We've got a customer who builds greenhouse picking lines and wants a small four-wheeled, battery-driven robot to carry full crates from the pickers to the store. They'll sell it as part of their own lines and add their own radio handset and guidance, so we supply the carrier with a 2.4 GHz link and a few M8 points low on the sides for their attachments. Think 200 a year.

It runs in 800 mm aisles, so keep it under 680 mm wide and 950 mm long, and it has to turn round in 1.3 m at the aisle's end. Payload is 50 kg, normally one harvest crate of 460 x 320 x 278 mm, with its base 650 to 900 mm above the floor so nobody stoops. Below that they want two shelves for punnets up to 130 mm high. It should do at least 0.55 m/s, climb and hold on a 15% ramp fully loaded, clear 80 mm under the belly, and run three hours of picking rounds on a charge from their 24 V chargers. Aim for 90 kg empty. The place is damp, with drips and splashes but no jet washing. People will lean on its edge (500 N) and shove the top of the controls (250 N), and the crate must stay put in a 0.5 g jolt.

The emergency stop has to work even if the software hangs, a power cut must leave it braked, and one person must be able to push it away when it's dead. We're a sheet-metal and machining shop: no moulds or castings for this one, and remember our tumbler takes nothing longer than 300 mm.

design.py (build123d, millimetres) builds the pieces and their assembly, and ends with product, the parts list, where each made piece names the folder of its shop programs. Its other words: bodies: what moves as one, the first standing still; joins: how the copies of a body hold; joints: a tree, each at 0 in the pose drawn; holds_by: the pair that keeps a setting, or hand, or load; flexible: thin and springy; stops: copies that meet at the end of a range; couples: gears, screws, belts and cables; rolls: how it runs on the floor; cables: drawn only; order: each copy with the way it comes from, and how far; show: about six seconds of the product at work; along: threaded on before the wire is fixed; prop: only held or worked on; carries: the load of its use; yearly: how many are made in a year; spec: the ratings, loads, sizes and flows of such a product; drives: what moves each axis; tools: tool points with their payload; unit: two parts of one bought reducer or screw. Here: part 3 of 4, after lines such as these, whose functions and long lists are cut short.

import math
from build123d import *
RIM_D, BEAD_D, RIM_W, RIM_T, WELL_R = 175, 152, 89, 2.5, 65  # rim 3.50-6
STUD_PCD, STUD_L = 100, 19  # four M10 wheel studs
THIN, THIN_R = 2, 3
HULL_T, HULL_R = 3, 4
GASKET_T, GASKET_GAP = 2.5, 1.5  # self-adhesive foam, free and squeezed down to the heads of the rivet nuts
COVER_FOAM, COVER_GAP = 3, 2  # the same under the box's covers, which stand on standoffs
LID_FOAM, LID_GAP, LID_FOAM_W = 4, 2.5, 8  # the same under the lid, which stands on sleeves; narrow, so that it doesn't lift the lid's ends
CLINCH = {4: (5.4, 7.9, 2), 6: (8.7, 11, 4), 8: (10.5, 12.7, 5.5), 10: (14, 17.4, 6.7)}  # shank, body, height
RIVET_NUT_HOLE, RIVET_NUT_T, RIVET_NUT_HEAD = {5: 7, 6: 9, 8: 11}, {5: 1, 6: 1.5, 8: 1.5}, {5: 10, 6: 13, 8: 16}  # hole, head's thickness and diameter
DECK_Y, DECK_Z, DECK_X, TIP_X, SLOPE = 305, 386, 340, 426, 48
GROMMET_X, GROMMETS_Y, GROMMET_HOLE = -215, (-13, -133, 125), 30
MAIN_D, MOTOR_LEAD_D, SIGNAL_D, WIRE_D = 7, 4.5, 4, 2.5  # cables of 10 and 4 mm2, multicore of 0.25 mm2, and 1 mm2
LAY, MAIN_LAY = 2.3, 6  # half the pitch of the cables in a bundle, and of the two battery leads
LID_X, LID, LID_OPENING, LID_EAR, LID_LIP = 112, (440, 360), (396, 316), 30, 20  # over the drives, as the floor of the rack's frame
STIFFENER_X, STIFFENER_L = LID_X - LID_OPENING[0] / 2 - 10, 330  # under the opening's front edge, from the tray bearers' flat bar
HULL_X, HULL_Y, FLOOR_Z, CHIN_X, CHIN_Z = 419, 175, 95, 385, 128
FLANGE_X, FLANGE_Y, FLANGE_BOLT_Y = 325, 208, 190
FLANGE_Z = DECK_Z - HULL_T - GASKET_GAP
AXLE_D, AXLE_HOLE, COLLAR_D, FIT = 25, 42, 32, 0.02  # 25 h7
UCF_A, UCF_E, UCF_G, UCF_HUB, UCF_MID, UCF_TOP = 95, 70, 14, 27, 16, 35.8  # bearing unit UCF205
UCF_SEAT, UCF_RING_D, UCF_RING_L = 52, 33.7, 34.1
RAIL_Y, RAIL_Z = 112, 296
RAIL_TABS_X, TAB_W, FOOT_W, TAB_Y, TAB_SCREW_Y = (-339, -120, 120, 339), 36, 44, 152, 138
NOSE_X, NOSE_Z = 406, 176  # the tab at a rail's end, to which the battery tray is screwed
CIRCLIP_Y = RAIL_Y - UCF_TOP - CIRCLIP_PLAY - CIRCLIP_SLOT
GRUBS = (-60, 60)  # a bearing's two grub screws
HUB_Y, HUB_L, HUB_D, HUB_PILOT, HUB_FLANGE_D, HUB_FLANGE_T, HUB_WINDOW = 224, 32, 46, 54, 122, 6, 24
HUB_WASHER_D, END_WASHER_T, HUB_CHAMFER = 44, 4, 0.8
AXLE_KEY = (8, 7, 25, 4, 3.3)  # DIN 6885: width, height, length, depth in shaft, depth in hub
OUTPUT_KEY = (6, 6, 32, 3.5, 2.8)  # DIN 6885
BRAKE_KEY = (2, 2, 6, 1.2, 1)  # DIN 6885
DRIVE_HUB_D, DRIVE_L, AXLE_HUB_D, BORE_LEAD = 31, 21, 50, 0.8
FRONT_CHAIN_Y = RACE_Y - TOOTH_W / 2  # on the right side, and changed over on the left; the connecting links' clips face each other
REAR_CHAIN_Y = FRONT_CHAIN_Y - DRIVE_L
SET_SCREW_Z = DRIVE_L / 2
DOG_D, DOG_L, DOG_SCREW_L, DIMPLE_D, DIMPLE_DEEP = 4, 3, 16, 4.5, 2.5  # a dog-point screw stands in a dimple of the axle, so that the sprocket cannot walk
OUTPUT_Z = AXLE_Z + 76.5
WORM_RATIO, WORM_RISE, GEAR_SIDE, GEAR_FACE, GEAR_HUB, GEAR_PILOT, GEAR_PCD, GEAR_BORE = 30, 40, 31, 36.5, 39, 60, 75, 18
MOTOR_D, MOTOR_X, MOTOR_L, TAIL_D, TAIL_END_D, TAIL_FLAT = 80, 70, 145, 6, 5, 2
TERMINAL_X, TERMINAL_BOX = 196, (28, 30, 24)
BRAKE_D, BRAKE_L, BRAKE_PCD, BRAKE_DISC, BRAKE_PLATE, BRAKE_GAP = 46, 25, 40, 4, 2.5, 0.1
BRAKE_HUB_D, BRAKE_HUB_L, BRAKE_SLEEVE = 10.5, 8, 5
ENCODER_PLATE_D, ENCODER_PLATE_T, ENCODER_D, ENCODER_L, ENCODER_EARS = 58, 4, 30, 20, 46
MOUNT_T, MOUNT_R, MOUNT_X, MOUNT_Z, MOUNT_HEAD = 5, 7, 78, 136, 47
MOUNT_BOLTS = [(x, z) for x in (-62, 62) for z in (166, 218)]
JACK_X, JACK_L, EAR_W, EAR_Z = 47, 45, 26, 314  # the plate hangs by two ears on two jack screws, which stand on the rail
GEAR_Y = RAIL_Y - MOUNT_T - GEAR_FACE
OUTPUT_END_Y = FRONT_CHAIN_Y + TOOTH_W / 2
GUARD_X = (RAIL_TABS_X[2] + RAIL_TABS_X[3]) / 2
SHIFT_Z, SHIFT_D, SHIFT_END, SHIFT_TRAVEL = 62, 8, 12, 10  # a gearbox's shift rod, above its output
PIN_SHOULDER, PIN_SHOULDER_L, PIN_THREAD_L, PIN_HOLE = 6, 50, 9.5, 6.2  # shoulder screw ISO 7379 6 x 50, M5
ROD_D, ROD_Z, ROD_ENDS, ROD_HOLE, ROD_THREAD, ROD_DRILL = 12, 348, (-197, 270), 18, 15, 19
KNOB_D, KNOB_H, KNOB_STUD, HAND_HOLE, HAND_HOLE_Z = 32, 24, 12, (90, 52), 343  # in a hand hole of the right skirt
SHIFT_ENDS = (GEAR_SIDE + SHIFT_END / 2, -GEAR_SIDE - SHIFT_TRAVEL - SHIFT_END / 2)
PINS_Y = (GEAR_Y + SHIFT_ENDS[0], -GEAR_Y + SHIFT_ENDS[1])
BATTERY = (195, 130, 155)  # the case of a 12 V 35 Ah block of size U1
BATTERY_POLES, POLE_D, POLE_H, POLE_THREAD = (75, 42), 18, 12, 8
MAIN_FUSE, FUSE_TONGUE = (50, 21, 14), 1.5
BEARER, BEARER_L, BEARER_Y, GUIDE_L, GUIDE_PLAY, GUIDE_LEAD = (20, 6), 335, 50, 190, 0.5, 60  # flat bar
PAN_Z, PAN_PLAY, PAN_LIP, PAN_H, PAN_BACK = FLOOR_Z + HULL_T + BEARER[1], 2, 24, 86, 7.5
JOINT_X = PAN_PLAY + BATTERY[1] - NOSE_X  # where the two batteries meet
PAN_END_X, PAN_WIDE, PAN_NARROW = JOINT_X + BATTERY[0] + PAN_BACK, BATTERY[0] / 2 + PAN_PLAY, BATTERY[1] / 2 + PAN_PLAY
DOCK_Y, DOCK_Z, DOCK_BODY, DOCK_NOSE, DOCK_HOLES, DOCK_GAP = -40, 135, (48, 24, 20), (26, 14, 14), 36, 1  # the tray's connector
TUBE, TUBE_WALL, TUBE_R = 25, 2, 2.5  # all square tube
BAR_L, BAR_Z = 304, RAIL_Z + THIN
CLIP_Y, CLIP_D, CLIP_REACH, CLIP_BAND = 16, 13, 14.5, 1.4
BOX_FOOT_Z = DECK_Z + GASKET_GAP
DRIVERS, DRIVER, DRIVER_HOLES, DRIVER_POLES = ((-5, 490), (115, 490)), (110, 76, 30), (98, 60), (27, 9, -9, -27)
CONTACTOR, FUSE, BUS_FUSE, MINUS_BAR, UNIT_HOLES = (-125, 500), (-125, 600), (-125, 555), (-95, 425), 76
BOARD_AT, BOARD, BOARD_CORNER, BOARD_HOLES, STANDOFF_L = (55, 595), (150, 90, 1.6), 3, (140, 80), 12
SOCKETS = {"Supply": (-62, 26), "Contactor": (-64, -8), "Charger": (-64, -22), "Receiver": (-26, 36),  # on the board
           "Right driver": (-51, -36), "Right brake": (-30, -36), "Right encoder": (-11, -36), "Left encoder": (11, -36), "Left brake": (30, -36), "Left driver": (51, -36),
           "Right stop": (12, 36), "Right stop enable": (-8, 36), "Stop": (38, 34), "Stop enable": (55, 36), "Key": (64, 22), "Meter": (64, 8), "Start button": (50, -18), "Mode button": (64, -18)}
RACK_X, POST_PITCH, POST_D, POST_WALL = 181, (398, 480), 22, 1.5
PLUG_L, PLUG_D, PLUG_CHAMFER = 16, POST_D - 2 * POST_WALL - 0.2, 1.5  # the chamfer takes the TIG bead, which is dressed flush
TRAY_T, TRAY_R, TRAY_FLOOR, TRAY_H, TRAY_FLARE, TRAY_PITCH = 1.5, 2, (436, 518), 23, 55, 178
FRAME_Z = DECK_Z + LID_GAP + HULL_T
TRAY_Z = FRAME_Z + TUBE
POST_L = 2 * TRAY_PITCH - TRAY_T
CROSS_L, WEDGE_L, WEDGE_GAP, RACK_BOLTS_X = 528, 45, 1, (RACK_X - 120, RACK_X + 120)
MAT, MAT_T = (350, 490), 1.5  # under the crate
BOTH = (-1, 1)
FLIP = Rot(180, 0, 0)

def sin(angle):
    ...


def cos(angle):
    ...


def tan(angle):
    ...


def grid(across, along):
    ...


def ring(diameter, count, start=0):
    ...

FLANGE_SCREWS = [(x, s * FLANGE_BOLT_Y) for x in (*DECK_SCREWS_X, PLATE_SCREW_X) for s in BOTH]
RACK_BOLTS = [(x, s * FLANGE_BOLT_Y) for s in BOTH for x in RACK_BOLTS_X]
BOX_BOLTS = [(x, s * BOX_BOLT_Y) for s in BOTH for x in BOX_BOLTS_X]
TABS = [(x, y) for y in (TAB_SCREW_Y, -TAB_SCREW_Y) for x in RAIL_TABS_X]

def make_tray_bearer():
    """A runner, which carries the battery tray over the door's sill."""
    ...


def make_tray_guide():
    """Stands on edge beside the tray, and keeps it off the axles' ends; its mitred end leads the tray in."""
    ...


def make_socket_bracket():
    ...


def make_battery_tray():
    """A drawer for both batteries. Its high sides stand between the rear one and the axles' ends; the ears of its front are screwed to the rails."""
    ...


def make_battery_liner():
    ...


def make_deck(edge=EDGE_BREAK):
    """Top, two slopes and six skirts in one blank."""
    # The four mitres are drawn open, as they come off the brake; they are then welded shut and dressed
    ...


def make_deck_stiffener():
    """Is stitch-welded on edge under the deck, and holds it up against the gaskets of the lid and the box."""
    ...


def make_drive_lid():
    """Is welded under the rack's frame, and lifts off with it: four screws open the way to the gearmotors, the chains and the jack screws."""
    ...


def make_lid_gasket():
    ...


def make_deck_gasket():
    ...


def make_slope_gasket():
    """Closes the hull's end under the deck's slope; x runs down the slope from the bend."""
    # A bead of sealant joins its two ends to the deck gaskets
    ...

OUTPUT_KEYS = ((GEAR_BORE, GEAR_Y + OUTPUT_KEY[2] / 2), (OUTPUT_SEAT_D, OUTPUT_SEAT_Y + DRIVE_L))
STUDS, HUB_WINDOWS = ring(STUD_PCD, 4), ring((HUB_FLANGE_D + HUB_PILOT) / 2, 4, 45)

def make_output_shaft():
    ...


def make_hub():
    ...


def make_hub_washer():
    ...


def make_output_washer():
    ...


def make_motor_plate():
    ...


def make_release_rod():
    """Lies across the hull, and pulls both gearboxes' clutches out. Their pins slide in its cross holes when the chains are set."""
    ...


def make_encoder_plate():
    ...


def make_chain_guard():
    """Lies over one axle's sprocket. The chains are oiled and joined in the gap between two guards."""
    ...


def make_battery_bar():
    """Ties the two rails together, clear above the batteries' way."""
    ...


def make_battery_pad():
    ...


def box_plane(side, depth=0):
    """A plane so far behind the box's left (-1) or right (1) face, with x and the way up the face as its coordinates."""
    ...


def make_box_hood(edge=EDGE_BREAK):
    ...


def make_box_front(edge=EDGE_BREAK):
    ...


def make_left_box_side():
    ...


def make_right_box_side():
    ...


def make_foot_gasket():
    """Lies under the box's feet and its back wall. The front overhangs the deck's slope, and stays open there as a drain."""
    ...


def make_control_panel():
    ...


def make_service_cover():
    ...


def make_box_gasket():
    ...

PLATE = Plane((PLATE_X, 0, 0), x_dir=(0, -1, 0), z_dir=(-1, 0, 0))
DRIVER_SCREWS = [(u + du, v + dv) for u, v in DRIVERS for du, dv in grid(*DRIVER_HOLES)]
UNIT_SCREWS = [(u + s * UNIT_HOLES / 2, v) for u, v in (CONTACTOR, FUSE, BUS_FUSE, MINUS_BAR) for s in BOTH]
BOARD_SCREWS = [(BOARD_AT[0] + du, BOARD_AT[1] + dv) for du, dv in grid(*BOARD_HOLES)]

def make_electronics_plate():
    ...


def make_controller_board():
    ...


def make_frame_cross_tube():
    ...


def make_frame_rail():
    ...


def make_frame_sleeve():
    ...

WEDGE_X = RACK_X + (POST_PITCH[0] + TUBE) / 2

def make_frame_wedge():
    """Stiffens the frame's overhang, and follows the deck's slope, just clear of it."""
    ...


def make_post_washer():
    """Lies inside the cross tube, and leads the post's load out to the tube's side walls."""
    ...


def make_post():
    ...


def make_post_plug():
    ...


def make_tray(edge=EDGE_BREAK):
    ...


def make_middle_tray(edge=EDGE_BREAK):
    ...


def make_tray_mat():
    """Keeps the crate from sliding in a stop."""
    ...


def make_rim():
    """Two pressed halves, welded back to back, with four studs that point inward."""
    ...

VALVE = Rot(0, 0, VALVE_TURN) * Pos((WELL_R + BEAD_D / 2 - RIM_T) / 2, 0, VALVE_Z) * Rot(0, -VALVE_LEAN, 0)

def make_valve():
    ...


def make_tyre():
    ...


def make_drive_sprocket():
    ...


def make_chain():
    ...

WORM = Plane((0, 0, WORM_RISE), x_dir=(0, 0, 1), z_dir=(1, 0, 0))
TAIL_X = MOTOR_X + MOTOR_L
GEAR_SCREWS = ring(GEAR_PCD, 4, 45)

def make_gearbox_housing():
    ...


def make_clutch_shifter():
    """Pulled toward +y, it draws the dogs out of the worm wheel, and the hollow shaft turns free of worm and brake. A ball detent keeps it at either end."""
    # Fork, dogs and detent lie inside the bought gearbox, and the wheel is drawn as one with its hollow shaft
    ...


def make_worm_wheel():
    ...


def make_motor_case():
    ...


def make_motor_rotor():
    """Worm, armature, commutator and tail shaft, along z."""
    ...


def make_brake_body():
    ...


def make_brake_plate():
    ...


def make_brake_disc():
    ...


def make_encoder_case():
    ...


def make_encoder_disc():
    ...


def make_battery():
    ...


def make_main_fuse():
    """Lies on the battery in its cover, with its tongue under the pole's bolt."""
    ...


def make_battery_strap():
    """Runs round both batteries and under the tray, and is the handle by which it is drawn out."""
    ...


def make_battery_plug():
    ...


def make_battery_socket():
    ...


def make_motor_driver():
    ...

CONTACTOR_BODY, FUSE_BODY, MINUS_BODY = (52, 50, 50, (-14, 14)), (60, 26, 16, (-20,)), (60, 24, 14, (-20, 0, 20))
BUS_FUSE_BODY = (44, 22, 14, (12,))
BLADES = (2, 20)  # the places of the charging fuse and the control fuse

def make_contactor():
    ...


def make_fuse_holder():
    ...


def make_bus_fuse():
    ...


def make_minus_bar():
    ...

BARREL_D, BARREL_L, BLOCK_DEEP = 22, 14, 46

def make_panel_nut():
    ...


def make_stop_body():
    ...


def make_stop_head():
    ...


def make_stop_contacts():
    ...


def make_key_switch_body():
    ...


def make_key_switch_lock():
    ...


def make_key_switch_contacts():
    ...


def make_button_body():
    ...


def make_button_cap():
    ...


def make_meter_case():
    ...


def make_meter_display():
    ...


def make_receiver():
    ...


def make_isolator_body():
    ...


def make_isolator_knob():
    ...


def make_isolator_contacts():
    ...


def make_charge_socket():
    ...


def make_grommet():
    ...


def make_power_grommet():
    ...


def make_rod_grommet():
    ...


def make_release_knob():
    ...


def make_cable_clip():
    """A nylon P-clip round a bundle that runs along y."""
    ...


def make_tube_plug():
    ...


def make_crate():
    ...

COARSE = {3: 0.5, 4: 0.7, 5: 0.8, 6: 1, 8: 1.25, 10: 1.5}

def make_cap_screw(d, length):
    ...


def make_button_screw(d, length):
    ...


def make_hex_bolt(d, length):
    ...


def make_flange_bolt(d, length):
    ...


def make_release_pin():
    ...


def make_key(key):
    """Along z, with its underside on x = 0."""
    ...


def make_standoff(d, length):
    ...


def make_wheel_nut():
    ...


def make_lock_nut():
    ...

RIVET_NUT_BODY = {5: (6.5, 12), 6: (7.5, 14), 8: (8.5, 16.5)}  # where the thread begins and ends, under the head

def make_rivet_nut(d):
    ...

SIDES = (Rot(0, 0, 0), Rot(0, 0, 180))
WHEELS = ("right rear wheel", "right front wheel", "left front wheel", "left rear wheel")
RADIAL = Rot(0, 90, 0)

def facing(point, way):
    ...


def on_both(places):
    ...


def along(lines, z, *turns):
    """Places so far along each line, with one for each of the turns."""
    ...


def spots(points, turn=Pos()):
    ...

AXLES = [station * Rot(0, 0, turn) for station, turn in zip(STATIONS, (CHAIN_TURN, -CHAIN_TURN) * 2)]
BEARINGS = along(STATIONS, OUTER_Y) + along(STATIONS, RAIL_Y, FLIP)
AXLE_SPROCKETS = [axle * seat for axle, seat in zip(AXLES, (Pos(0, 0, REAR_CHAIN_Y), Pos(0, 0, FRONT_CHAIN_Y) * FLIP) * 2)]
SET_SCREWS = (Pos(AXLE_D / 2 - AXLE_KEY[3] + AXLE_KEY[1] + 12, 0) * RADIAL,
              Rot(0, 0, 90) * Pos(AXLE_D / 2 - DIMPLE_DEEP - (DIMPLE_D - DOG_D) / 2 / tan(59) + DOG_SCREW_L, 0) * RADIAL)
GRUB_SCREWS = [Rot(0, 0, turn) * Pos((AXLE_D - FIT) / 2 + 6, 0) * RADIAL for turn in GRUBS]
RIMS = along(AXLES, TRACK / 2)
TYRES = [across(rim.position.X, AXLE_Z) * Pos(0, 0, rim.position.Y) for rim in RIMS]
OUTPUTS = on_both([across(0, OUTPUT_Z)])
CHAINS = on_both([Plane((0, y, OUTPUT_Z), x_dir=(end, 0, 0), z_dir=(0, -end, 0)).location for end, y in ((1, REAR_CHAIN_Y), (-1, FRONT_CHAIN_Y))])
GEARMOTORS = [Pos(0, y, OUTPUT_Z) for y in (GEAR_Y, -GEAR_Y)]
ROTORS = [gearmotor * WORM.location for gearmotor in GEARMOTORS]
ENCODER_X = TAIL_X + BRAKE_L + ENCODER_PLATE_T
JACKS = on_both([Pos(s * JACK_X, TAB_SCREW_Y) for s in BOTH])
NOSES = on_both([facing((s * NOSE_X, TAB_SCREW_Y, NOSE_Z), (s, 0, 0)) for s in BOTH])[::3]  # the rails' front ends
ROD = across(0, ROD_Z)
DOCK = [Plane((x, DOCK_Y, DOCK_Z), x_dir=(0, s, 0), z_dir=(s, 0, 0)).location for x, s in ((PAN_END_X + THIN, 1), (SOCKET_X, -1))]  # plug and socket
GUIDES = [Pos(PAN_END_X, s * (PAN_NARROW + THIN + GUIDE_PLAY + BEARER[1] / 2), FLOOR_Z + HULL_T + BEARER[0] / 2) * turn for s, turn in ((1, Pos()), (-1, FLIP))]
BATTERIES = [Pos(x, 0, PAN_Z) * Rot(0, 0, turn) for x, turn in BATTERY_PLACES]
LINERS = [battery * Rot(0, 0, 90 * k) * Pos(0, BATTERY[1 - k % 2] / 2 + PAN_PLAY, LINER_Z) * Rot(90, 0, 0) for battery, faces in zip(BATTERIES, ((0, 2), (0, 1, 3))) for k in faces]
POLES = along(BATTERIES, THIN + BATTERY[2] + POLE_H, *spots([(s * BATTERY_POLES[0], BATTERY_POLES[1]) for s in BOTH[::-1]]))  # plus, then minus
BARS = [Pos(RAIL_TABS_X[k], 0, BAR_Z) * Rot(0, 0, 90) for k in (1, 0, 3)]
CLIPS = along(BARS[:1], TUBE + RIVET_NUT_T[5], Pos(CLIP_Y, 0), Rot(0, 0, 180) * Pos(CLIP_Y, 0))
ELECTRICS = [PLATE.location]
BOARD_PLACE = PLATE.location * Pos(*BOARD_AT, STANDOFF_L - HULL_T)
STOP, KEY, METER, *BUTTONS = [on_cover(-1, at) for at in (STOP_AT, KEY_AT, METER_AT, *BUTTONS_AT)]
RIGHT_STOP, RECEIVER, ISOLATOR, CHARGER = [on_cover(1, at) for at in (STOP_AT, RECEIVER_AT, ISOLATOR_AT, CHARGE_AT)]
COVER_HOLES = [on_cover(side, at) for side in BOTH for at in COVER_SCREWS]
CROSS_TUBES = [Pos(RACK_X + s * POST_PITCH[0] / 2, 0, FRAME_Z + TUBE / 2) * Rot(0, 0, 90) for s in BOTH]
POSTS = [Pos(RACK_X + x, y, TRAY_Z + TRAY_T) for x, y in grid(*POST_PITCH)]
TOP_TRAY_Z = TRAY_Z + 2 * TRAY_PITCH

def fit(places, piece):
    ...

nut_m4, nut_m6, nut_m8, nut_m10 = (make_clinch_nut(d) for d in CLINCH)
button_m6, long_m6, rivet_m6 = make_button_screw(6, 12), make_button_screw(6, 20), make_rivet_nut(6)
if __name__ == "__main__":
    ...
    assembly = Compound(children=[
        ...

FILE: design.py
        *fit(along(AXLES, HUB_Y), make_hub()),  # Hub
        *fit(along(AXLES, HUB_Y + HUB_L), make_hub_washer()),  # Hub washer
        *fit(along(AXLES, HUB_Y + HUB_L + END_WASHER_T), make_hex_bolt(10, 25)),  # Hub bolt
        *fit(RIMS, make_rim()),  # Rim
        *fit(TYRES, make_tyre()),  # Tyre
        *fit(along(RIMS, 0, VALVE), make_valve()),  # Valve
        *fit(along(RIMS, -RIM_T - HUB_FLANGE_T, *spots(STUDS, FLIP)), make_wheel_nut()),  # Wheel nut

        *fit(GEARMOTORS, make_gearbox_housing()),  # Gearbox housing
        *fit(along(OUTPUTS, GEAR_Y), make_worm_wheel()),  # Worm wheel
        *fit(GEARMOTORS, make_motor_case()),  # Motor case
        *fit(ROTORS, make_motor_rotor()),  # Motor rotor
        *fit(along(ROTORS, TAIL_X + BRAKE_HUB_L / 2, Pos(TAIL_D / 2 - BRAKE_KEY[3], 0)), make_key(BRAKE_KEY)),  # Brake key
        *fit(along(ROTORS, TAIL_X), make_brake_body()),  # Brake body
        *fit(along(ROTORS, TAIL_X), make_brake_plate()),  # Brake plate
        *fit(along(ROTORS, TAIL_X), make_brake_disc()),  # Brake disc
        *fit(along(ROTORS, TAIL_X + BRAKE_L), make_encoder_plate()),  # Encoder plate
        *fit(along(ROTORS, ENCODER_X, *spots(ring(BRAKE_PCD, 3, 90))), make_cap_screw(3, 35)),  # Brake screw
        *fit(along(ROTORS, ENCODER_X), make_encoder_case()),  # Encoder case
        *fit(along(ROTORS, ENCODER_X), make_encoder_disc()),  # Encoder disc
        *fit(along(ROTORS, ENCODER_X + 3, *spots(ring(ENCODER_EARS, 2))), make_cap_screw(3, 6)),  # Encoder screw
        *fit(SIDES, make_motor_plate()),  # Motor plate
        *fit(along(OUTPUTS, RAIL_Y, *spots(GEAR_SCREWS)), make_cap_screw(6, 16)),  # Gearbox screw
        *fit(on_both([facing((x, RAIL_Y - MOUNT_T, z), (0, -1, 0)) for x, z in MOUNT_BOLTS]), make_flange_bolt(8, 16)),  # Mount bolt
        *fit(along(JACKS, EAR_Z - MOUNT_T, FLIP), nut_m8),  # Jack nut
        *fit(along(JACKS, EAR_Z), make_lock_nut()),  # Lock nut
        *fit(along(JACKS, RAIL_Z + JACK_L), make_hex_bolt(8, JACK_L)),  # Jack screw
        *fit(GEARMOTORS, make_clutch_shifter()),  # Clutch shifter
        ROD * make_release_rod(),  # Release rod-1
        ROD * Pos(0, 0, ROD_ENDS[1]) * make_release_knob(),  # Release knob-1
        *fit(spots([(0, y, OUTPUT_Z + SHIFT_Z + SHIFT_END / 2) for y in PINS_Y]), make_release_pin()),  # Release pin
        *fit(along(on_both([ROD]), HULL_Y), make_rod_grommet()),  # Rod grommet
        *fit(OUTPUTS, make_output_shaft()),  # Output shaft
        *fit(along(OUTPUTS, 0, *spots([(d / 2 - OUTPUT_KEY[3], 0, y) for d, y in OUTPUT_KEYS])), make_key(OUTPUT_KEY)),  # Output key
        *fit(along(OUTPUTS, 0, *spots([(0, 0, REAR_CHAIN_Y), (0, 0, FRONT_CHAIN_Y)], FLIP)), make_drive_sprocket()),  # Drive sprocket
        *fit(along(OUTPUTS, 0, Pos(0, 0, GEAR_Y - GEAR_HUB) * FLIP, Pos(0, 0, OUTPUT_END_Y)), make_output_washer()),  # Output washer
        *fit(along(OUTPUTS, 0, Pos(0, 0, GEAR_Y - GEAR_HUB - END_WASHER_T) * FLIP, Pos(0, 0, OUTPUT_END_Y + END_WASHER_T)), make_button_screw(8, 20)),  # Output screw
        *fit(CHAINS, make_chain()),  # Chain
        *fit(on_both([Pos(s * GUARD_X, 0) for s in BOTH]), make_chain_guard()),  # Chain guard
        *fit(along(spots([(x, y) for x, y in TABS if x == RAIL_TABS_X[2]]), BAR_Z), button_m6),  # Guard screw

        *fit(spots([(BEARER_L / 2 - NOSE_X, s * BEARER_Y, PAN_Z - BEARER[1] / 2) for s in BOTH]), make_tray_bearer()),  # Tray bearer
        *fit(GUIDES, make_tray_guide()),  # Tray guide
        Pos() * make_socket_bracket(),  # Socket bracket-1
        Pos() * make_battery_tray(),  # Battery tray-1
        *fit(along(NOSES, THIN), button_m6),  # Cradle screw
        DOCK[0] * make_battery_plug(),  # Battery plug-1
        DOCK[1] * make_battery_socket(),  # Battery socket-1
        *fit([half * Pos(s * DOCK_HOLES / 2, 0, -t) * FLIP for half, t in zip(DOCK, (THIN, HULL_T)) for s in BOTH], nut_m4),  # Plug nut
        *fit([half * Pos(s * DOCK_HOLES / 2, 0, 4) for half in DOCK for s in BOTH], make_cap_screw(4, 10)),  # Plug screw
        *fit(LINERS, make_battery_liner()),  # Battery liner
        *fit(along(BATTERIES, THIN), make_battery()),  # Battery
        Pos() * make_battery_strap(),  # Battery strap-1
        POLES[2] * make_main_fuse(),  # Main fuse-1
        *fit([place * Pos(0, 0, FUSE_TONGUE * (k == 2)) for k, place in enumerate(POLES)], make_hex_bolt(6, POLE_THREAD)),  # Pole bolt
        *fit(along(BARS, TUBE / 2), make_battery_bar()),  # Battery bar
        Plane((PAN_END_X, 0, NOSE_Z), x_dir=(0, 1, 0), z_dir=(1, 0, 0)).location * make_battery_pad(),  # Battery pad-1
        *fit(along(spots([(x, y) for x, y in TABS if x != RAIL_TABS_X[2]]), BAR_Z + TUBE_WALL), button_m6),  # Bar screw
        *fit(CLIPS, make_cable_clip()),  # Cable clip
        *fit(along(CLIPS, -RIVET_NUT_T[5], Pos(CLIP_REACH, 0)), make_rivet_nut(5)),  # Clip nut
        *fit(along(CLIPS, 2 * CLIP_BAND, Pos(CLIP_REACH, 0)), make_button_screw(5, 16)),  # Clip screw

        *fit(spots([(0, s * FLANGE_BOLT_Y, FLANGE_Z + GASKET_GAP / 2) for s in BOTH]), make_deck_gasket()),  # Deck gasket
        *fit(on_both([Pos(DECK_X, 0, DECK_Z) * Rot(0, SLOPE, 0) * Pos(0, 0, -HULL_T)]), make_slope_gasket()),  # Slope gasket
        Pos() * make_deck(),  # Deck-1
        Pos(STIFFENER_X, 0, DECK_Z - HULL_T - BEARER[0] / 2) * Rot(0, 0, 90) * make_deck_stiffener(),  # Deck stiffener-1
        *fit(along(spots(BOX_BOLTS), DECK_Z), rivet_m6),  # Deck nut
        *fit(along(spots(FLANGE_SCREWS[:-2]), DECK_Z), long_m6),  # Deck screw
        *fit(spots([(GROMMET_X, y, DECK_Z) for y in GROMMETS_Y[:2]]), make_grommet()),  # Grommet
        Pos(GROMMET_X, GROMMETS_Y[2], DECK_Z) * make_power_grommet(),  # Power grommet-1
        Pos(LID_X, 0, DECK_Z + LID_GAP / 2) * make_lid_gasket(),  # Lid gasket-1
        Pos() * make_drive_lid(),  # Drive lid-1

        Pos() * make_electronics_plate(),  # Electronics plate-1
        *fit(along(spots(FLANGE_SCREWS[-2:]), DECK_Z + HULL_T), make_button_screw(6, 25)),  # Plate screw
        *fit(along(ELECTRICS, -HULL_T, *spots(DRIVER_SCREWS + UNIT_SCREWS, FLIP)), nut_m4),  # Plate nut
        *fit(along(ELECTRICS, 0, *spots(DRIVERS)), make_motor_driver()),  # Motor driver
        PLATE.location * Pos(*CONTACTOR) * make_contactor(),  # Contactor-1
        PLATE.location * Pos(*FUSE) * make_fuse_holder(),  # Fuse holder-1
        PLATE.location * Pos(*BUS_FUSE) * make_bus_fuse(),  # Bus fuse-1
        PLATE.location * Pos(*MINUS_BAR) * make_minus_bar(),  # Minus bar-1
        *fit(along(ELECTRICS, 4, *spots(DRIVER_SCREWS + UNIT_SCREWS)), make_cap_screw(4, 10)),  # Unit screw
        *fit(along(ELECTRICS, -HULL_T, *spots(BOARD_SCREWS)), make_standoff(3, STANDOFF_L)),  # Standoff
        BOARD_PLACE * make_controller_board(),  # Controller board-1
        *fit(along([BOARD_PLACE], BOARD[2], *spots(grid(*BOARD_HOLES))), make_cap_screw(3, 6)),  # Board screw

        Pos(0, 0, DECK_Z + GASKET_GAP / 2) * make_foot_gasket(),  # Foot gasket-1
        Pos() * make_box_hood(),  # Box hood-1
        Pos() * make_box_front(),  # Box front-1
        Pos() * make_left_box_side(),  # Left box side-1
        Pos() * make_right_box_side(),  # Right box side-1
        *fit(along(spots(BOX_BOLTS), BOX_FOOT_Z + THIN), long_m6),  # Box screw
        *fit(along(COVER_HOLES, -2 * THIN - COVER_GAP), make_standoff(4, THIN + COVER_GAP)),  # Cover nut
        *fit([box_plane(side, THIN + COVER_GAP - COVER_FOAM / 2).location for side in BOTH], make_box_gasket()),  # Box gasket
        box_plane(-1, THIN).location * make_control_panel(),  # Control panel-1
        box_plane(1).location * make_service_cover(),  # Service cover-1
        *fit(COVER_HOLES, make_button_screw(4, 8)),  # Cover screw
        *fit([STOP, RIGHT_STOP], make_stop_body()),  # Stop body
        *fit([STOP, RIGHT_STOP], make_stop_head()),  # Stop head
        *fit([STOP, RIGHT_STOP], make_stop_contacts()),  # Stop contacts
        KEY * make_key_switch_body(),  # Key switch body-1
        KEY * make_key_switch_lock(),  # Key switch lock-1
        KEY * make_key_switch_contacts(),  # Key switch contacts-1
        METER * make_meter_case(),  # Meter case-1
        METER * make_meter_display(),  # Meter display-1
        *fit(BUTTONS, make_button_body()),  # Button body
        *fit(BUTTONS, make_button_cap()),  # Button cap
        RECEIVER * make_receiver(),  # Receiver-1
        ISOLATOR * make_isolator_body(),  # Isolator body-1
        ISOLATOR * make_isolator_knob(),  # Isolator knob-1
        ISOLATOR * make_isolator_contacts(),  # Isolator contacts-1
        CHARGER * make_charge_socket(),  # Charge socket-1
        *fit(along([STOP, KEY, METER, *BUTTONS, RECEIVER, ISOLATOR, CHARGER, RIGHT_STOP], -THIN), make_panel_nut()),  # Panel nut

        *fit(CROSS_TUBES, make_frame_cross_tube()),  # Frame cross tube
        *fit(spots([(RACK_X, s * FLANGE_BOLT_Y, FRAME_Z + TUBE / 2) for s in BOTH]), make_frame_rail()),  # Frame rail

        *fit(spots([(WEDGE_X, s * FLANGE_BOLT_Y, FRAME_Z) for s in BOTH]), make_frame_wedge()),  # Frame wedge
        *fit([tube * side * Pos(CROSS_L / 2, 0) * RADIAL for tube in CROSS_TUBES for side in SIDES], make_tube_plug()),  # Tube plug
        *fit(along(spots(RACK_BOLTS), DECK_Z), make_frame_sleeve()),  # Frame sleeve
        *fit(along(spots(RACK_BOLTS), FLANGE_Z), make_rivet_nut(8)),  # Frame nut
        *fit(along(spots(RACK_BOLTS), TRAY_Z + TRAY_T), make_button_screw(8, 55)),  # Frame bolt
        *fit(spots([(RACK_X, 0, TRAY_Z), (RACK_X, 0, TOP_TRAY_Z)]), make_tray()),  # Tray
        Pos(RACK_X, 0, TRAY_Z + TRAY_PITCH) * make_middle_tray(),  # Middle tray-1
        *fit(POSTS, make_post()),  # Post
        *fit(along(POSTS, 0, Pos(0, 0, PLUG_L) * FLIP, Pos(0, 0, POST_L - PLUG_L)), make_post_plug()),  # Post plug
        *fit(along(POSTS, -TRAY_T - TUBE_WALL, FLIP), make_post_washer()),  # Post washer
        *fit(along(POSTS, -TRAY_T - TUBE_WALL - END_WASHER_T, FLIP), make_cap_screw(8, 20)),  # Post screw
        *fit(along(POSTS, POST_L + TRAY_T), make_button_screw(8, 12)),  # Tray screw
        Pos(RACK_X, 0, TOP_TRAY_Z + TRAY_T) * make_tray_mat(),  # Tray mat-1
        Pos(RACK_X, 0, TOP_TRAY_Z + TRAY_T + MAT_T) * make_crate(),  # Crate-1
    ])


# ---- Cables: all their ways lie under covers
# Their lugs, plugs, rubber boots, ties and service loops are left out

def lead(d, colour, *corners):
    """A cable along straight runs, bent at three and a half diameters."""
    points = [Vector(p) for p in corners]
    ways = [(b - a).normalized() for a, b in zip(points, points[1:])]
    marks = [(points[0], ways[0])]
    for point, before, after in zip(points[1:], ways, ways[1:]):
        back = 3.5 * d * tan(before.get_angle(after) / 2)
        marks += [(point - before * back, before), (point + after * back, after)]
    marks.append((points[-1], ways[-1]))
    return {"d": d, "finish": f"{colour} rubber", "through": [["frame", list(point), list(way)] for point, way in marks]}


def at(place, x=0, y=0, z=0):
    return (place * Pos(x, y, z)).position


def stud(unit, body, k, sink=0):
    """The tip of a unit's stud, or a point so far below it."""
    return at(PLATE.location, unit[0] + body[3][k], unit[1], body[2] + 16 - sink)


def socket(name, above=0):
    return at(BOARD_PLACE, *SOCKETS[name], BOARD[2] + above)


def to_board(name, device, deep, run=30, above=45, y=0):
    return lead(SIGNAL_D, "grey", at(device, 0, y, -deep), at(device, 0, y, -deep - run), socket(name, above), socket(name))


PILOT_D, MAIN_LANE_Z = 1.5, 352  # a single wire of 0.25 mm2; the battery leads' height under the deck
LANE_Z, TRAY_LANE_Z = BAR_Z + TUBE + RIVET_NUT_T[5] + CLIP_BAND + CLIP_D / 2, DECK_Z + 26  # the bundles' heights below and above the deck


def pole(k, toward):
    """Where a cable's lug leaves a battery's pole."""
    return at(POLES[k], z=-POLE_H / 2) + Vector(toward).normalized() * POLE_D / 2


def driver_pole(k, n):
    """From a driver's power terminal down to the lane over the deck."""
    mouth = at(PLATE.location, DRIVERS[k][0] + DRIVER_POLES[n], DRIVERS[k][1] - DRIVER[1] / 2 - 8, 14)
    return [mouth, Vector(mouth.X, mouth.Y, TRAY_LANE_Z)]


def bundle(k, outward, rise, top):
    """One cable's way from the height top down through a grommet, and through the clip on the battery bar."""
    side = (1, -1)[k]
    aside = side * outward * LAY
    x, y, z = GROMMET_X + 2 * rise * LAY, GROMMETS_Y[k] + 2 * aside, LANE_Z + rise * LAY
    return [(x, y, top), (x, y, z), (RAIL_TABS_X[1] - 30 - aside, side * CLIP_Y + aside, z)]


def side_cables(k):
    side, name = ((1, "Right"), (-1, "Left"))[k]
    cables, box_x = [], TERMINAL_X - TERMINAL_BOX[0] / 2
    for n, outward in enumerate((-side, side)):
        way = bundle(k, outward, 1, TRAY_LANE_Z)
        _, y, z = way[-1]
        tab_y, tab_z = side * (GEAR_Y + 7 * outward), OUTPUT_Z + WORM_RISE + MOTOR_D / 2 + TERMINAL_BOX[2] / 4
        cables.append(lead(MOTOR_LEAD_D, ("blue", "yellow")[n], *driver_pole(k, n), *way, (box_x - 160 - 3 * outward, y, z), (box_x - 80, tab_y, z), (box_x - 25, tab_y, tab_z), (box_x, tab_y, tab_z)))
    way, plug = bundle(k, 1, -1, DECK_Z + 90), f"{name} brake"  # with the winding's thermostat, by way of the motor's terminal box
    _, y, z = way[-1]
    brake_x, motor_y = TAIL_X + BRAKE_L - 10, side * GEAR_Y
    cables.append(lead(SIGNAL_D, "grey", socket(plug), socket(plug, 45), *way, (TERMINAL_X, y, z), (TERMINAL_X, motor_y - side * TERMINAL_BOX[1] / 2, z)))
    cables.append(lead(WIRE_D, "grey", (box_x + TERMINAL_BOX[0], motor_y, z), (brake_x, motor_y, z), at(ROTORS[k], BRAKE_D / 2, 0, brake_x)))
    way, plug, x = bundle(k, -1, -1, DECK_Z + 90), f"{name} encoder", ENCODER_X + ENCODER_L - 8
    corner, axis = Vector(x, *way[-1][1:]), at(ROTORS[k], z=x)
    cables.append(lead(SIGNAL_D, "grey", socket(plug), socket(plug, 45), *way, corner, axis + (corner - axis).normalized() * ENCODER_D / 2))
    mouth = at(PLATE.location, DRIVERS[k][0], DRIVERS[k][1] + DRIVER[1] / 2 + 6, 18)
    return cables + [lead(3, "grey", socket(f"{name} driver"), socket(f"{name} driver", 35), (socket(f"{name} driver", 35).X, mouth.Y, mouth.Z), mouth)]


def power_cables():
    fuse_in = stud(FUSE, FUSE_BODY, 0)
    charge_fuse, control_fuse = (at(PLATE.location, FUSE[0] + u, FUSE[1] + FUSE_BODY[1] / 2, FUSE_BODY[2] / 2) for u in BLADES)
    coil_in, coil_out = (stud(CONTACTOR, CONTACTOR_BODY, k) for k in (0, 1))
    minus = [stud(MINUS_BAR, MINUS_BODY, k) for k in range(3)]
    iso_in, iso_out = (at(ISOLATOR, s * 13, 0, -BLOCK_DEEP - 14) for s in BOTH[::-1])
    plus_y, minus_y = GROMMETS_Y[2] + MAIN_LAY, GROMMETS_Y[2] - MAIN_LAY
    plus_plug, minus_plug = (at(DOCK[0], s * 8, DOCK_BODY[1] / 2, DOCK_BODY[2] / 2) for s in BOTH[::-1])
    plus_rise, minus_rise = ([mouth := at(DOCK[1], -DOCK_BODY[0] / 2, 0, DOCK_BODY[2] / 2 - s * 4.5), mouth + (0, 27, 0), (mouth.X, 2 * s, MAIN_LANE_Z)] for s in BOTH[::-1])  # up between the gearboxes
    bus_in, bus_out = stud(BUS_FUSE, BUS_FUSE_BODY, 0), at(PLATE.location, BUS_FUSE[0] + BUS_FUSE_BODY[0] / 2, BUS_FUSE[1] + 6, BUS_FUSE_BODY[2] - 2)
    fuse_out, link = at(POLES[2], -MAIN_FUSE[0], -MAIN_FUSE[1] / 2, -POLE_H / 2), POLES[0].position - POLES[3].position
    right_plus, right_minus, left_plus, left_minus = (driver_pole(k, n)[::-1] for k in (0, 1) for n in (2, 3))
    charge = [at(CHARGER, x, y, -26) for x, y in ring(10, 3, 90)]
    charge_back = [at(CHARGER, x, y, -50) for x, y in ring(10, 3, 90)]
    coil = at(PLATE.location, CONTACTOR[0] + 15, CONTACTOR[1] + CONTACTOR_BODY[1] / 2, 42)
    return [
        lead(MAIN_D, "red", pole(3, link), pole(0, -link)),
        lead(MAIN_D, "red", fuse_out, fuse_out + (40, 0, 0), (JOINT_X + 60, plus_plug.Y + 8, fuse_out.Z), (plus_plug.X, plus_plug.Y + 8, fuse_out.Z), plus_plug),
        lead(MAIN_D, "black", pole(1, (1, 0)), (minus_plug.X, minus_plug.Y, fuse_out.Z), minus_plug),
        lead(MAIN_D, "red", *plus_rise, (GROMMET_X, plus_y, MAIN_LANE_Z), (GROMMET_X, plus_y, TRAY_LANE_Z), (iso_in.X - 8, plus_y + 10, TRAY_LANE_Z + 45), at(ISOLATOR, 13, 0, -110), iso_in),
        lead(MAIN_D, "red", iso_out, at(ISOLATOR, -13, 0, -110), coil_in),
        lead(MAIN_D, "red", coil_in + (3, 0, 3), coil_in + (3, 0, 50), fuse_in),
        lead(MAIN_D, "red", coil_out + (3, -3, 0), (-212, right_plus[0].Y, coil_out.Z - 20), (-212, right_plus[0].Y, TRAY_LANE_Z), *right_plus),
        lead(MAIN_D, "red", coil_out, (-245, coil_out.Y, coil_out.Z - 15), (-245, left_plus[0].Y, TRAY_LANE_Z), *left_plus),
        lead(MAIN_D, "black", *minus_rise, (GROMMET_X, minus_y, MAIN_LANE_Z), (GROMMET_X, minus_y, minus[0].Z), minus[0]),
        lead(MAIN_D, "black", minus[2] + (3, -2, -2), right_minus[0] - (0, 0, 6), right_minus[1]),
        lead(MAIN_D, "black", minus[1], (-232, minus[1].Y, minus[1].Z), (-232, left_minus[0].Y, TRAY_LANE_Z - 8), *left_minus),
        lead(WIRE_D, "red", control_fuse, control_fuse + (0, 0, 25), socket("Supply", 25) + (0, 4, 0), socket("Supply") + (0, 4, 0)),
        lead(WIRE_D, "black", minus[2] + (3, 0, 3), minus[2] + (3, 0, 160), socket("Supply", 35), socket("Supply")),
        lead(WIRE_D, "red", coil_out + (3, 0, 3), coil_out + (3, 0, BUS_FUSE[1] - CONTACTOR[1]), bus_in),
        lead(WIRE_D, "red", bus_out, bus_out - (0, 40, 0), socket("Supply", 25) - (0, 20, 40), socket("Supply", 25) - (0, 4, 0), socket("Supply") - (0, 4, 0)),
        lead(SIGNAL_D, "grey", coil, coil + (0, 0, 18), socket("Contactor", 45), socket("Contactor")),
        lead(WIRE_D, "red", charge[0], charge_back[0], (-290, charge_fuse.Y + 50, 500), (-270, charge_fuse.Y, charge_fuse.Z + 30), charge_fuse + (0, 0, 30), charge_fuse),
        lead(WIRE_D, "black", charge[2], charge_back[2], minus[0] + (3, 50, 0), minus[0] + (3, 3, 0)),
        lead(PILOT_D, "grey", charge[1], charge_back[1], (-290, 60, 500), socket("Charger", 45), socket("Charger"))]


# ---- Names, order of assembly and the product

def copies(name, last=1, first=1):
    return [f"{name}-{k}" for k in range(first, last + 1)]


def share(name, k, each=1):
    """The k-th set of so many copies, counted from 0."""
    return copies(name, (k + 1) * each, k * each + 1)


def one(k, *names):
    return [f"{name}-{k + 1}" for name in names]


def put(names, way=None, travel=30):
    return {"put": names, "from": list(way), "travel": travel} if way else {"put": names}


def put_in(names, way, travel):
    """Down the middle of the hull, and then sideways into its place."""
    return {"put": names, "path": [[travel * w for w in way], [0, 0, 300]]}


def group(name, way, travel, *steps):
    return [{"group": name, "steps": list(steps)}, put([f"@{name}"], way, travel)]


def way_of(place, sign=1):
    return tuple((at(place, z=sign) - place.position))


def bought(name, material, finish, grams, *threads):
    return {"bought": name, "material": material, "finish": finish, "grams": grams, **({"threads": list(threads)} if threads else {})}


def thread(male, d, start, end):
    return {"male": male, "d": d, "pitch": COARSE.get(d, 1.5), "from": list(start), "to": list(end)}


def flange_bolt(d, length, grams):
    return bought(f"hex flange bolt M{d} x {length}, class 8.8, zinc plated, DIN 6921", "steel", "zinc steel", grams, thread(True, d, (0, 0, 0), (0, 0, -length)))


def clinch_nut(d, grams):
    return bought(f"self-clinching nut M{d}, zinc plated", "steel", "zinc steel", grams, thread(False, d, (0, 0, CLINCH[d][2]), (0, 0, -0.9)))


def blind_nut(d, grams):
    neck, deep = RIVET_NUT_BODY[d]
    return bought(f"rivet nut M{d} x {deep + RIVET_NUT_T[d]:g}, flat head, grip 0.5 to 3, zinc plated", "steel", "zinc steel", grams, thread(False, d, (0, 0, -neck), (0, 0, -deep)))


def key(size, grams):
    return bought(f"round-ended shaft key {size[0]} x {size[1]} x {size[2]}, DIN 6885 form A", "steel C45", "steel", grams)


def bearing_unit(k):
    return one(k, "Bearing housing", "Bearing outer ring", "Bearing inner ring")


def grub_steps(k):
    """An inner bearing's screws come down the middle of the hull."""
    middle = [[0, -at(BEARINGS[k], z=UCF_TOP - 5).Y, 0], [0, 0, 300]] if k > 3 else []
    return [{"put": [name], "path": [[10 * w for w in way_of(BEARINGS[k] * place)], *middle]} for name, place in zip(share("Grub screw", k, 2), GRUB_SCREWS)]


def wheel_body(k):
    return (one(k, "Axle", "Axle sprocket", "Seal race", "Circlip", "Sprocket screw", "Dog screw", "Hub", "Hub washer", "Hub bolt", "Rim", "Tyre", "Valve", "Bearing inner ring")
            + one(k + 4, "Bearing inner ring") + share("Grub screw", k, 2) + share("Grub screw", k + 4, 2) + share("Axle key", k, 2) + share("Wheel nut", k, 4))


def rail_steps(k):
    """A rail with its bearings and its drive is built on the bench, where a straight driver reaches all its bolts."""
    out, inward = OUTWARD[k], INWARD[k]
    return [*group(f"{HANDS[k]} rail", ABOVE, 300,
                   put(one(k, "Bearing rail")), put(share("Rail nut", k, 8) + share("Mount nut", k, 4), out, 10), put(share("Tab nut", k, 4), BELOW, 10),
                   put(share("Foot nut", k, 4), ABOVE, 10), put(one(k, "Nose nut"), BACK, 10),
                   *[step for n in (2 * k, 2 * k + 1) for step in (put(bearing_unit(n + 4), inward), put(share("Inner bearing bolt", n, 4), inward))],
                   *drive_steps(k), put(share("Mount bolt", k, 4), inward, 100)),
            put(share("Rail screw", k, 4), BELOW, 20)]


def battery_steps():
    return [*group("battery pack", FRONT, 400,
                   put(["Battery tray-1"]), put(copies("Plug nut", 2), FRONT, 10), put(["Battery plug-1"], BACK), put(copies("Plug screw", 2), BACK, 40),
                   put(copies("Battery liner", 5) + ["Battery pad-1"], ABOVE, 100), put(["Battery-2"], ABOVE, 100), put(["Battery-1"], ABOVE, 180),
                   {"put": ["Battery strap-1"], "in_place": "wound"}, put(["Main fuse-1"], ABOVE), put(copies("Pole bolt", 4), ABOVE, 20)),
            put(copies("Cradle screw", 2), FRONT), put(["Door gasket-1"], FRONT),
            {"group": "door", "steps": [put(["Battery door-1"]), put(copies("Vent", 6, 5), FRONT), put(copies("Vent nut", 6, 5), BACK, 20)]},
            {"put": ["@door"], "path": [[-20 * cos(SLOPE), 0, -20 * sin(SLOPE)], [-40, 0, 0]]},  # up under the deck's slope
            put(copies("End panel screw", 12, 7), FRONT)]


def drive_steps(k):
    out, back = OUTWARD[k], BACK
    keys, washers, screws = (share(name, k, 2) for name in ("Output key", "Output washer", "Output screw"))
    return [*group(f"{HANDS[k]} drive", ABOVE, 170,
                   put(one(k, "Gearbox housing", "Worm wheel", "Clutch shifter", "Motor case", "Motor rotor")), put(one(k, "Brake key"), ABOVE, 10),
                   put(one(k, "Brake body", "Brake plate", "Brake disc"), back, 60), put(one(k, "Encoder plate"), back), put(share("Brake screw", k, 3), back, 50),
                   put(one(k, "Encoder case", "Encoder disc"), back), put(share("Encoder screw", k, 2), back, 10),
                   *group(f"{HANDS[k]} motor plate", out, 30, put(one(k, "Motor plate")), put(share("Jack nut", k, 2), BELOW, 10),
                          *[step for n in (2 * k, 2 * k + 1) for step in group(f"jack {n + 1}", ABOVE, 30, put(one(n, "Jack screw")), put(one(n, "Lock nut"), BELOW))]),
                   put(share("Gearbox screw", k, 4), out, 20),
                   *group(f"{HANDS[k]} output shaft", out, 90, put(one(k, "Output shaft")), put(keys, ABOVE, 10)),
                   put(washers[:1], INWARD[k], 10), put(screws[:1], INWARD[k]),
                   *[put([sprocket], out, 50) for sprocket in share("Drive sprocket", k, 2)], put(washers[1:], out, 10), put(screws[1:], out))]


def axle_steps(k):
    out, inward, (sprocket_key, hub_key) = OUTWARD[k // 2], INWARD[k // 2], share("Axle key", k, 2)
    return [put(one(k, "Axle sprocket"), ABOVE, 300),
            *group(f"axle {k + 1}", out, 130, put(one(k, "Axle")), put(bearing_unit(k), inward, 155), put(one(k, "Seal race"), inward, 120),
                   *group(f"seal {k + 1}", inward, 120, put(one(k, "Seal holder")), put(one(k, "Shaft seal"), out, 15), put(one(k, "Holder ring"), inward, 10)),
                   put([sprocket_key, hub_key], way_of(AXLES[k] * RADIAL), 10)),
            put(share("Outer bearing bolt", k, 4), out, 40), put_in(one(k, "Circlip"), inward, CIRCLIP_Y), *grub_steps(k), *grub_steps(k + 4),
            *[put([name], way_of(AXLE_SPROCKETS[k] * place), 16) for name, place in zip(one(k, "Sprocket screw", "Dog screw"), SET_SCREWS)],
            {"put": one(k, "Chain"), "in_place": "opened"}]


def wheel_steps(k):
    out, inward = OUTWARD[k // 2], INWARD[k // 2]
    return [*group(WHEELS[k], out, 130, put(one(k, "Rim", "Tyre", "Valve")), put(one(k, "Hub"), inward, 80), put(share("Wheel nut", k, 4), inward)),
            put(one(k, "Hub washer"), out, 60), put(one(k, "Hub bolt"), out, 60)]


def cover_steps(k, cover, devices, nuts, contacts):
    out, inward = (way_of(COVER_HOLES[-k], sign) for sign in (1, -1))
    return [put(one(k, "Box gasket"), out, 10),
            *group(cover.lower(), out, 80, put(copies(cover)), *[put(device, out, 40) for device in devices], put(nuts, inward, 40), put(contacts, inward, 20)),
            put(share("Cover screw", k, 8), out, 15)]


ABOVE, BELOW, FRONT, BACK = (0, 0, 1), (0, 0, -1), (-1, 0, 0), (1, 0, 0)
OUTWARD, INWARD, HANDS = ((0, 1, 0), (0, -1, 0)), ((0, -1, 0), (0, 1, 0)), ("right", "left")
SHEET, EXTRUSION, PLATE_ALLOY, BLACK = "aluminium 5052-H32", "aluminium 6063-T6", "aluminium 6061-T6", "black paint"
RUBBER, FOAM = "rubber EPDM", "foam"  # the foam is soft closed-cell EPDM sponge
STAINLESS, MILD_STEEL, SHAFT_STEEL = "stainless steel 304", "mild steel S235", "steel C45"
BEARING_UNIT, WHEEL = "square-flange ball bearing unit UCF205, sealed, bore 25, with a machined centring recess", "pneumatic wheel 13 x 5.00-6, lug tread, four M10 studs on 100"
GEARMOTOR = "enclosed DC motor 24 V 350 W 3000 rpm with a 120 C winding thermostat and worm gearbox 040, 30:1, hollow shaft 18, freewheel dog clutch with detent"
BRAKE = "spring-applied brake 0.5 N m, 24 V, bore 6, 46 x 25"
ENCODER, METER_UNIT, BUTTON = "optical shaft encoder 100 pulses, 5 V, bore 5 with a flat", "state-of-charge meter 24 V, 22 mm barrel", "push button 22 mm, flat head, 1 NO, IP65"
STOP_UNIT, KEY_UNIT = "emergency stop switch 22 mm, latching mushroom head 40, 2 NC, 10 A", "key switch 22 mm, off and on, 1 NO, 10 A"
ISOLATOR_UNIT = "main isolator switch 100 A, 48 V, 22 mm barrel"
BARREL = thread(True, BARREL_D, (0, 0, 0), (0, 0, -BARREL_L))
RING_NUT = bought("panel ring nut M22 x 1.5", "PA6", "grey plastic", 3, thread(False, BARREL_D, (0, 0, 0), (0, 0, -6)))
PAYLOAD_KG = 50

product = {
    "name": "Greenhouse four-wheel mobile platform",
    "yearly": 200,
    "pieces": {
        **{name: {"folder": name.lower().replace(" ", "_"), "material": material, "finish": finish} for names, material, finish in (
            (("Hull tub", "End wall", "Door frame", "Battery door", "Socket bracket", "End panel", "Deck", "Drive lid", "Box hood", "Box front", "Left box side", "Right box side", "Control panel", "Service cover"), SHEET, BLACK),
            (("Bearing rail", "Motor plate", "Encoder plate", "Chain guard", "Battery tray", "Electronics plate"), SHEET, "aluminium"),
            (("Name plate",), SHEET, "#d5d8e8 anodised aluminium"),
            (("Frame cross tube", "Frame rail", "Frame wedge", "Frame sleeve", "Tray bearer", "Tray guide", "Deck stiffener"), EXTRUSION, BLACK),
            (("Battery bar",), EXTRUSION, "aluminium"),
            (("Seal holder", "Release rod"), PLATE_ALLOY, "aluminium"),
            (("Axle",), SHAFT_STEEL, "zinc steel"),
            (("Output shaft",), SHAFT_STEEL, "blackened steel"),
            (("Hub", "Hub washer"), MILD_STEEL, BLACK),
            (("Output washer", "Post washer"), MILD_STEEL, "zinc steel"),
            (("Tray", "Middle tray", "Post", "Post plug"), STAINLESS, "stainless steel"),
            (("Tray mat",), RUBBER, "black rubber"),
            (("End gasket", "Door gasket", "Deck gasket", "Slope gasket", "Foot gasket", "Box gasket", "Lid gasket", "Battery pad", "Battery liner"), FOAM, "black rubber"),
            (("Controller board",), "FR4", "green plastic")) for name in names},
        "Rim": bought(WHEEL, "steel", "silver paint", 1100, *[thread(True, 10, (x, y, -RIM_T), (x, y, -RIM_T - STUD_L)) for x, y in STUDS]),
        "Tyre": bought(WHEEL, "rubber", "black rubber", 2000),
        "Valve": bought(WHEEL, "rubber", "black rubber", 8),
        "Bearing housing": bought(BEARING_UNIT, "cast iron", BLACK, 640),
        "Bearing outer ring": bought(BEARING_UNIT, "bearing steel 100Cr6 with rubber seals", "bright steel", 105),
        "Bearing inner ring": bought(BEARING_UNIT, "bearing steel 100Cr6", "bright steel", 86, *[thread(False, 6, *[at(Rot(0, 0, turn), d / 2, 0, UCF_TOP - 5) for d in (UCF_RING_D, AXLE_D)]) for turn in GRUBS]),
        "Shaft seal": bought("rotary shaft seal 30 x 40 x 7, type A, nbr", "rubber NBR", "black rubber", 8),
        "Seal race": bought("hardened and ground seal sleeve IR 25 x 30 x 30", "bearing steel 100Cr6", "bright steel", 50),
        "Axle sprocket": bought("sprocket 06B-1, 38 teeth, hardened, hub 50, bore 25 with keyway and two M6", "steel C45", "blackened steel", 615,
                                thread(False, 6, (AXLE_HUB_D / 2, 0, SET_SCREW_Z), (AXLE_D / 2 + AXLE_KEY[4], 0, SET_SCREW_Z)), thread(False, 6, (0, AXLE_HUB_D / 2, SET_SCREW_Z), (0, AXLE_D / 2, SET_SCREW_Z))),
        "Drive sprocket": bought("sprocket 06B-1, 14 teeth, hardened, hub 31 x 21, bore 18 with keyway", "steel C45", "blackened steel", 100),
        "Chain": bought("roller chain ISO 606 06B-1, 76 links with a connecting link", "steel", "grey steel", 300),
        "Gearbox housing": bought(GEARMOTOR, "aluminium A380", "silver paint", 1200, *[thread(False, 6, (x, s * GEAR_FACE, z), (x, s * (GEAR_FACE - 12), z)) for x, z in GEAR_SCREWS for s in BOTH]),
        "Worm wheel": bought(GEARMOTOR, "phosphor bronze", "bronze", 600),
        "Clutch shifter": bought(GEARMOTOR, "steel", "zinc steel", 52, *[thread(False, 5, (0, y, SHIFT_Z + SHIFT_END / 2), (0, y, SHIFT_Z - SHIFT_END / 2)) for y in SHIFT_ENDS]),
        "Release pin": bought("shoulder screw ISO 7379 6 x 50, M5", "steel", "blackened steel", 15, thread(True, 5, (0, 0, 0), (0, 0, -PIN_THREAD_L))),
        "Release knob": bought("mushroom knob 32 with a stud M6 x 12", "PA6", "red plastic", 14, thread(True, 6, (0, 0, 0), (0, 0, -KNOB_STUD))),
        "Motor case": bought(GEARMOTOR, "steel", BLACK, 1800, *[thread(False, 3, at(WORM.location, x, y, TAIL_X), at(WORM.location, x, y, TAIL_X - 12)) for x, y in ring(BRAKE_PCD, 3, 90)]),
        "Motor rotor": bought(GEARMOTOR, "steel", "steel", 1500),
        "Brake body": bought(BRAKE, "mild steel S235", "zinc steel", 148),
        "Brake plate": bought(BRAKE, "mild steel S235", "grey steel", 29),
        "Brake disc": bought(BRAKE, "steel hub, aluminium disc with linings", "black linings", 13),
        "Encoder case": bought(ENCODER, "PBT-GF30", "black plastic", 20),
        "Encoder disc": bought(ENCODER, "aluminium", "aluminium", 4),
        "Battery": bought("sealed lead battery 12 V 35 Ah, deep cycle, M6 terminals", "ABS case, lead plates", "dark grey plastic", 10200,
                          *[thread(False, 6, *[(s * BATTERY_POLES[0], BATTERY_POLES[1], BATTERY[2] + z) for z in (POLE_H, 0)]) for s in BOTH]),
        "Main fuse": bought("bolt-down fuse 80 A, 32 V, in a covered holder for an M6 pole", "PA6 and copper", "dark grey plastic", 40),
        "Battery strap": {**bought("hook-and-loop webbing strap 25 x 1200", "nylon fabric", "black fabric", 35), "flexible": True},
        "Battery plug": bought("drawer connector, plug, 2 floating poles, 80 A, keyed and shrouded", "PBT-GF30", "red plastic", 55),
        "Battery socket": bought("drawer connector, socket, 2 floating poles, 80 A, keyed and shrouded", "PBT-GF30", "red plastic", 45),
        "Motor driver": bought("brushed DC motor driver 24 V 30 A, 60 A peak, with set current limit and ramp, current output and enable input", "aluminium", "black anodised aluminium", 240),
        "Contactor": bought("DC contactor 100 A, coil 24 V 6 W", "PBT-GF30", "black plastic", 280),
        "Fuse holder": bought("fuse holder with an M6 feed stud and two blade fuses, 10 A and 5 A, 32 V", "PBT-GF30", "dark grey plastic", 60),
        "Bus fuse": bought("fuse holder with an M6 feed stud and a blade fuse 2 A, 32 V", "PBT-GF30", "dark grey plastic", 35),
        "Minus bar": bought("busbar 100 A with three M6 studs", "PBT-GF30", "black plastic", 70),
        "Stop body": bought(STOP_UNIT, "PA6", "black plastic", 14, BARREL),
        "Stop head": bought(STOP_UNIT, "PA6", "red plastic", 14),
        "Stop contacts": bought(STOP_UNIT, "PA6", "grey plastic", 28),
        "Key switch body": bought(KEY_UNIT, "PA6", "#a8324a plastic", 20, BARREL),
        "Key switch lock": bought(KEY_UNIT, "brass", "bright steel", 25),
        "Key switch contacts": bought(KEY_UNIT, "PA6", "grey plastic", 18),
        "Meter case": bought(METER_UNIT, "ABS", "black plastic", 25, BARREL),
        "Meter display": bought(METER_UNIT, "glass", "#a9c8de plastic", 2),
        "Button body": bought(BUTTON, "PA6", "dark grey plastic", 14, BARREL),
        "Button cap": bought(BUTTON, "PA6", "black plastic", 2),
        "Receiver": bought("radio receiver 2.4 GHz, 5 V, with puck aerial, 22 mm barrel", "ABS", "black plastic", 45, BARREL),
        "Isolator body": bought(ISOLATOR_UNIT, "PA6", "black plastic", 20, BARREL),
        "Isolator knob": bought(ISOLATOR_UNIT, "PA6", "red plastic", 14),
        "Isolator contacts": bought(ISOLATOR_UNIT, "PA6", "black plastic", 110),
        "Charge socket": bought("charge socket, 3 poles, 10 A, 22 mm barrel", "zinc", "black plastic", 35, BARREL),
        "Vent": bought("hooded vent with insect mesh, 2.5 cm2, 22 mm barrel", "PA6", "black plastic", 12, BARREL),
        "Panel nut": RING_NUT, "Vent nut": RING_NUT,
        "Grommet": bought("slit sealing grommet for a 30 hole in 3 mm sheet, four cables of 4 to 4.5", "rubber EPDM", "black rubber", 8),
        "Power grommet": bought("slit sealing grommet for a 30 hole in 3 mm sheet, two cables of 7", "rubber EPDM", "black rubber", 8),
        "Rod grommet": bought("rubber grommet for an 18 hole in 3 mm sheet, bore 12", "rubber EPDM", "black rubber", 2),
        "Cable clip": bought("nylon P-clip for 13 mm cable", "PA6", "black plastic", 1.6),
        "Tube plug": bought("tube plug for square tube 25 x 25 x 2", "LDPE", "black plastic", 3),
        "Crate": {**bought("vented harvest crate 460 x 320 x 278", "HDPE", "#0a6fd8 plastic", 1900), "prop": True},
        "Axle key": key(AXLE_KEY, 10), "Output key": key(OUTPUT_KEY, 8.6), "Brake key": key(BRAKE_KEY, 0.2),
        "Outer bearing bolt": flange_bolt(10, 35, 36), "Inner bearing bolt": flange_bolt(10, 25, 31), "Mount bolt": flange_bolt(8, 16, 16),
        "Wheel nut": bought("serrated flange nut M10, class 8, zinc plated, DIN 6923", "steel", "zinc steel", 13, thread(False, 10, (0, 0, 0), (0, 0, 10))),
        "Circlip": {**bought("shaft circlip DIN 471 25 x 1.2, groove 23.9 x 1.3", "spring steel", "blackened steel", 1.9), "flexible": True},
        "Dog screw": bought("dog-point set screw M6 x 16, DIN 915", "steel", "blackened steel", 2.6, thread(True, 6, (0, 0, 0), (0, 0, DOG_L - DOG_SCREW_L))),
        "Flange nut": blind_nut(6, 4), "Hatch nut": blind_nut(6, 4), "Deck nut": blind_nut(6, 4), "Frame nut": blind_nut(8, 6.7), "Clip nut": blind_nut(5, 2),
        "Wall nut": clinch_nut(10, 8), "Rail nut": clinch_nut(10, 8), **{name: clinch_nut(8, 3.5) for name in ("Mount nut", "Jack nut", "Side nut", "Foot nut")},
        **{name: {"bought": size, "material": STAINLESS, "finish": finish} for name, size, finish in (  # these get wet
            ("Cover screw", "ISO7380 M4x8", "blackened steel"), ("Deck screw", "ISO7380 M6x20", "blackened steel"), ("End panel screw", "ISO7380 M6x20", "blackened steel"),
            ("Rail screw", "ISO7380 M8x16", "blackened steel"), ("Frame bolt", "ISO7380 M8x55", "stainless steel"),
            ("Post screw", "ISO4762 M8x20", "stainless steel"), ("Tray screw", "ISO7380 M8x12", "stainless steel"))},
        **{name: {"bought": size} for size, names in {
            "CLINCH M4": ("Plate nut", "Plug nut"), "CLINCH M6": ("Tab nut", "Nose nut"), "STANDOFF M3x12": ("Standoff",), "STANDOFF M4x4": ("Cover nut",),
            "ISO4017 M6x8": ("Pole bolt",), "ISO4017 M8x10": ("Side bolt",), "ISO4017 M8x45": ("Jack screw",), "ISO4017 M10x25": ("Hub bolt",), "ISO4032 M8": ("Lock nut",),
            "ISO4026 M6x6": ("Grub screw",), "ISO4026 M6x12": ("Sprocket screw",), "ORING 50x2": ("Holder ring",),
            "ISO4762 M3x6": ("Encoder screw", "Board screw"), "ISO4762 M4x10": ("Unit screw", "Plug screw"), "ISO4762 M3x35": ("Brake screw",), "ISO4762 M6x16": ("Gearbox screw",),
            "ISO7380 M5x16": ("Clip screw",), "ISO7380 M6x12": ("Guard screw", "Cradle screw", "Bar screw"), "ISO7380 M6x20": ("Box screw",), "ISO7380 M6x25": ("Plate screw",),
            "ISO7380 M8x20": ("Output screw",)}.items() for name in names}},
    "bodies": {
        "frame": ["Hull tub-1"],
        **{wheel: wheel_body(k) for k, wheel in enumerate(WHEELS)},
        **{f"{hand} output": one(k, "Output shaft", "Worm wheel") + [copy for name in ("Output key", "Drive sprocket", "Output washer", "Output screw") for copy in share(name, k, 2)] for k, hand in enumerate(HANDS)},
        **{f"{hand} rotor": one(k, "Motor rotor", "Brake key", "Brake disc", "Encoder disc") for k, hand in enumerate(HANDS)},
        "freewheel": ["Release rod-1", "Release knob-1", *copies("Release pin", 2), *copies("Clutch shifter", 2)]},
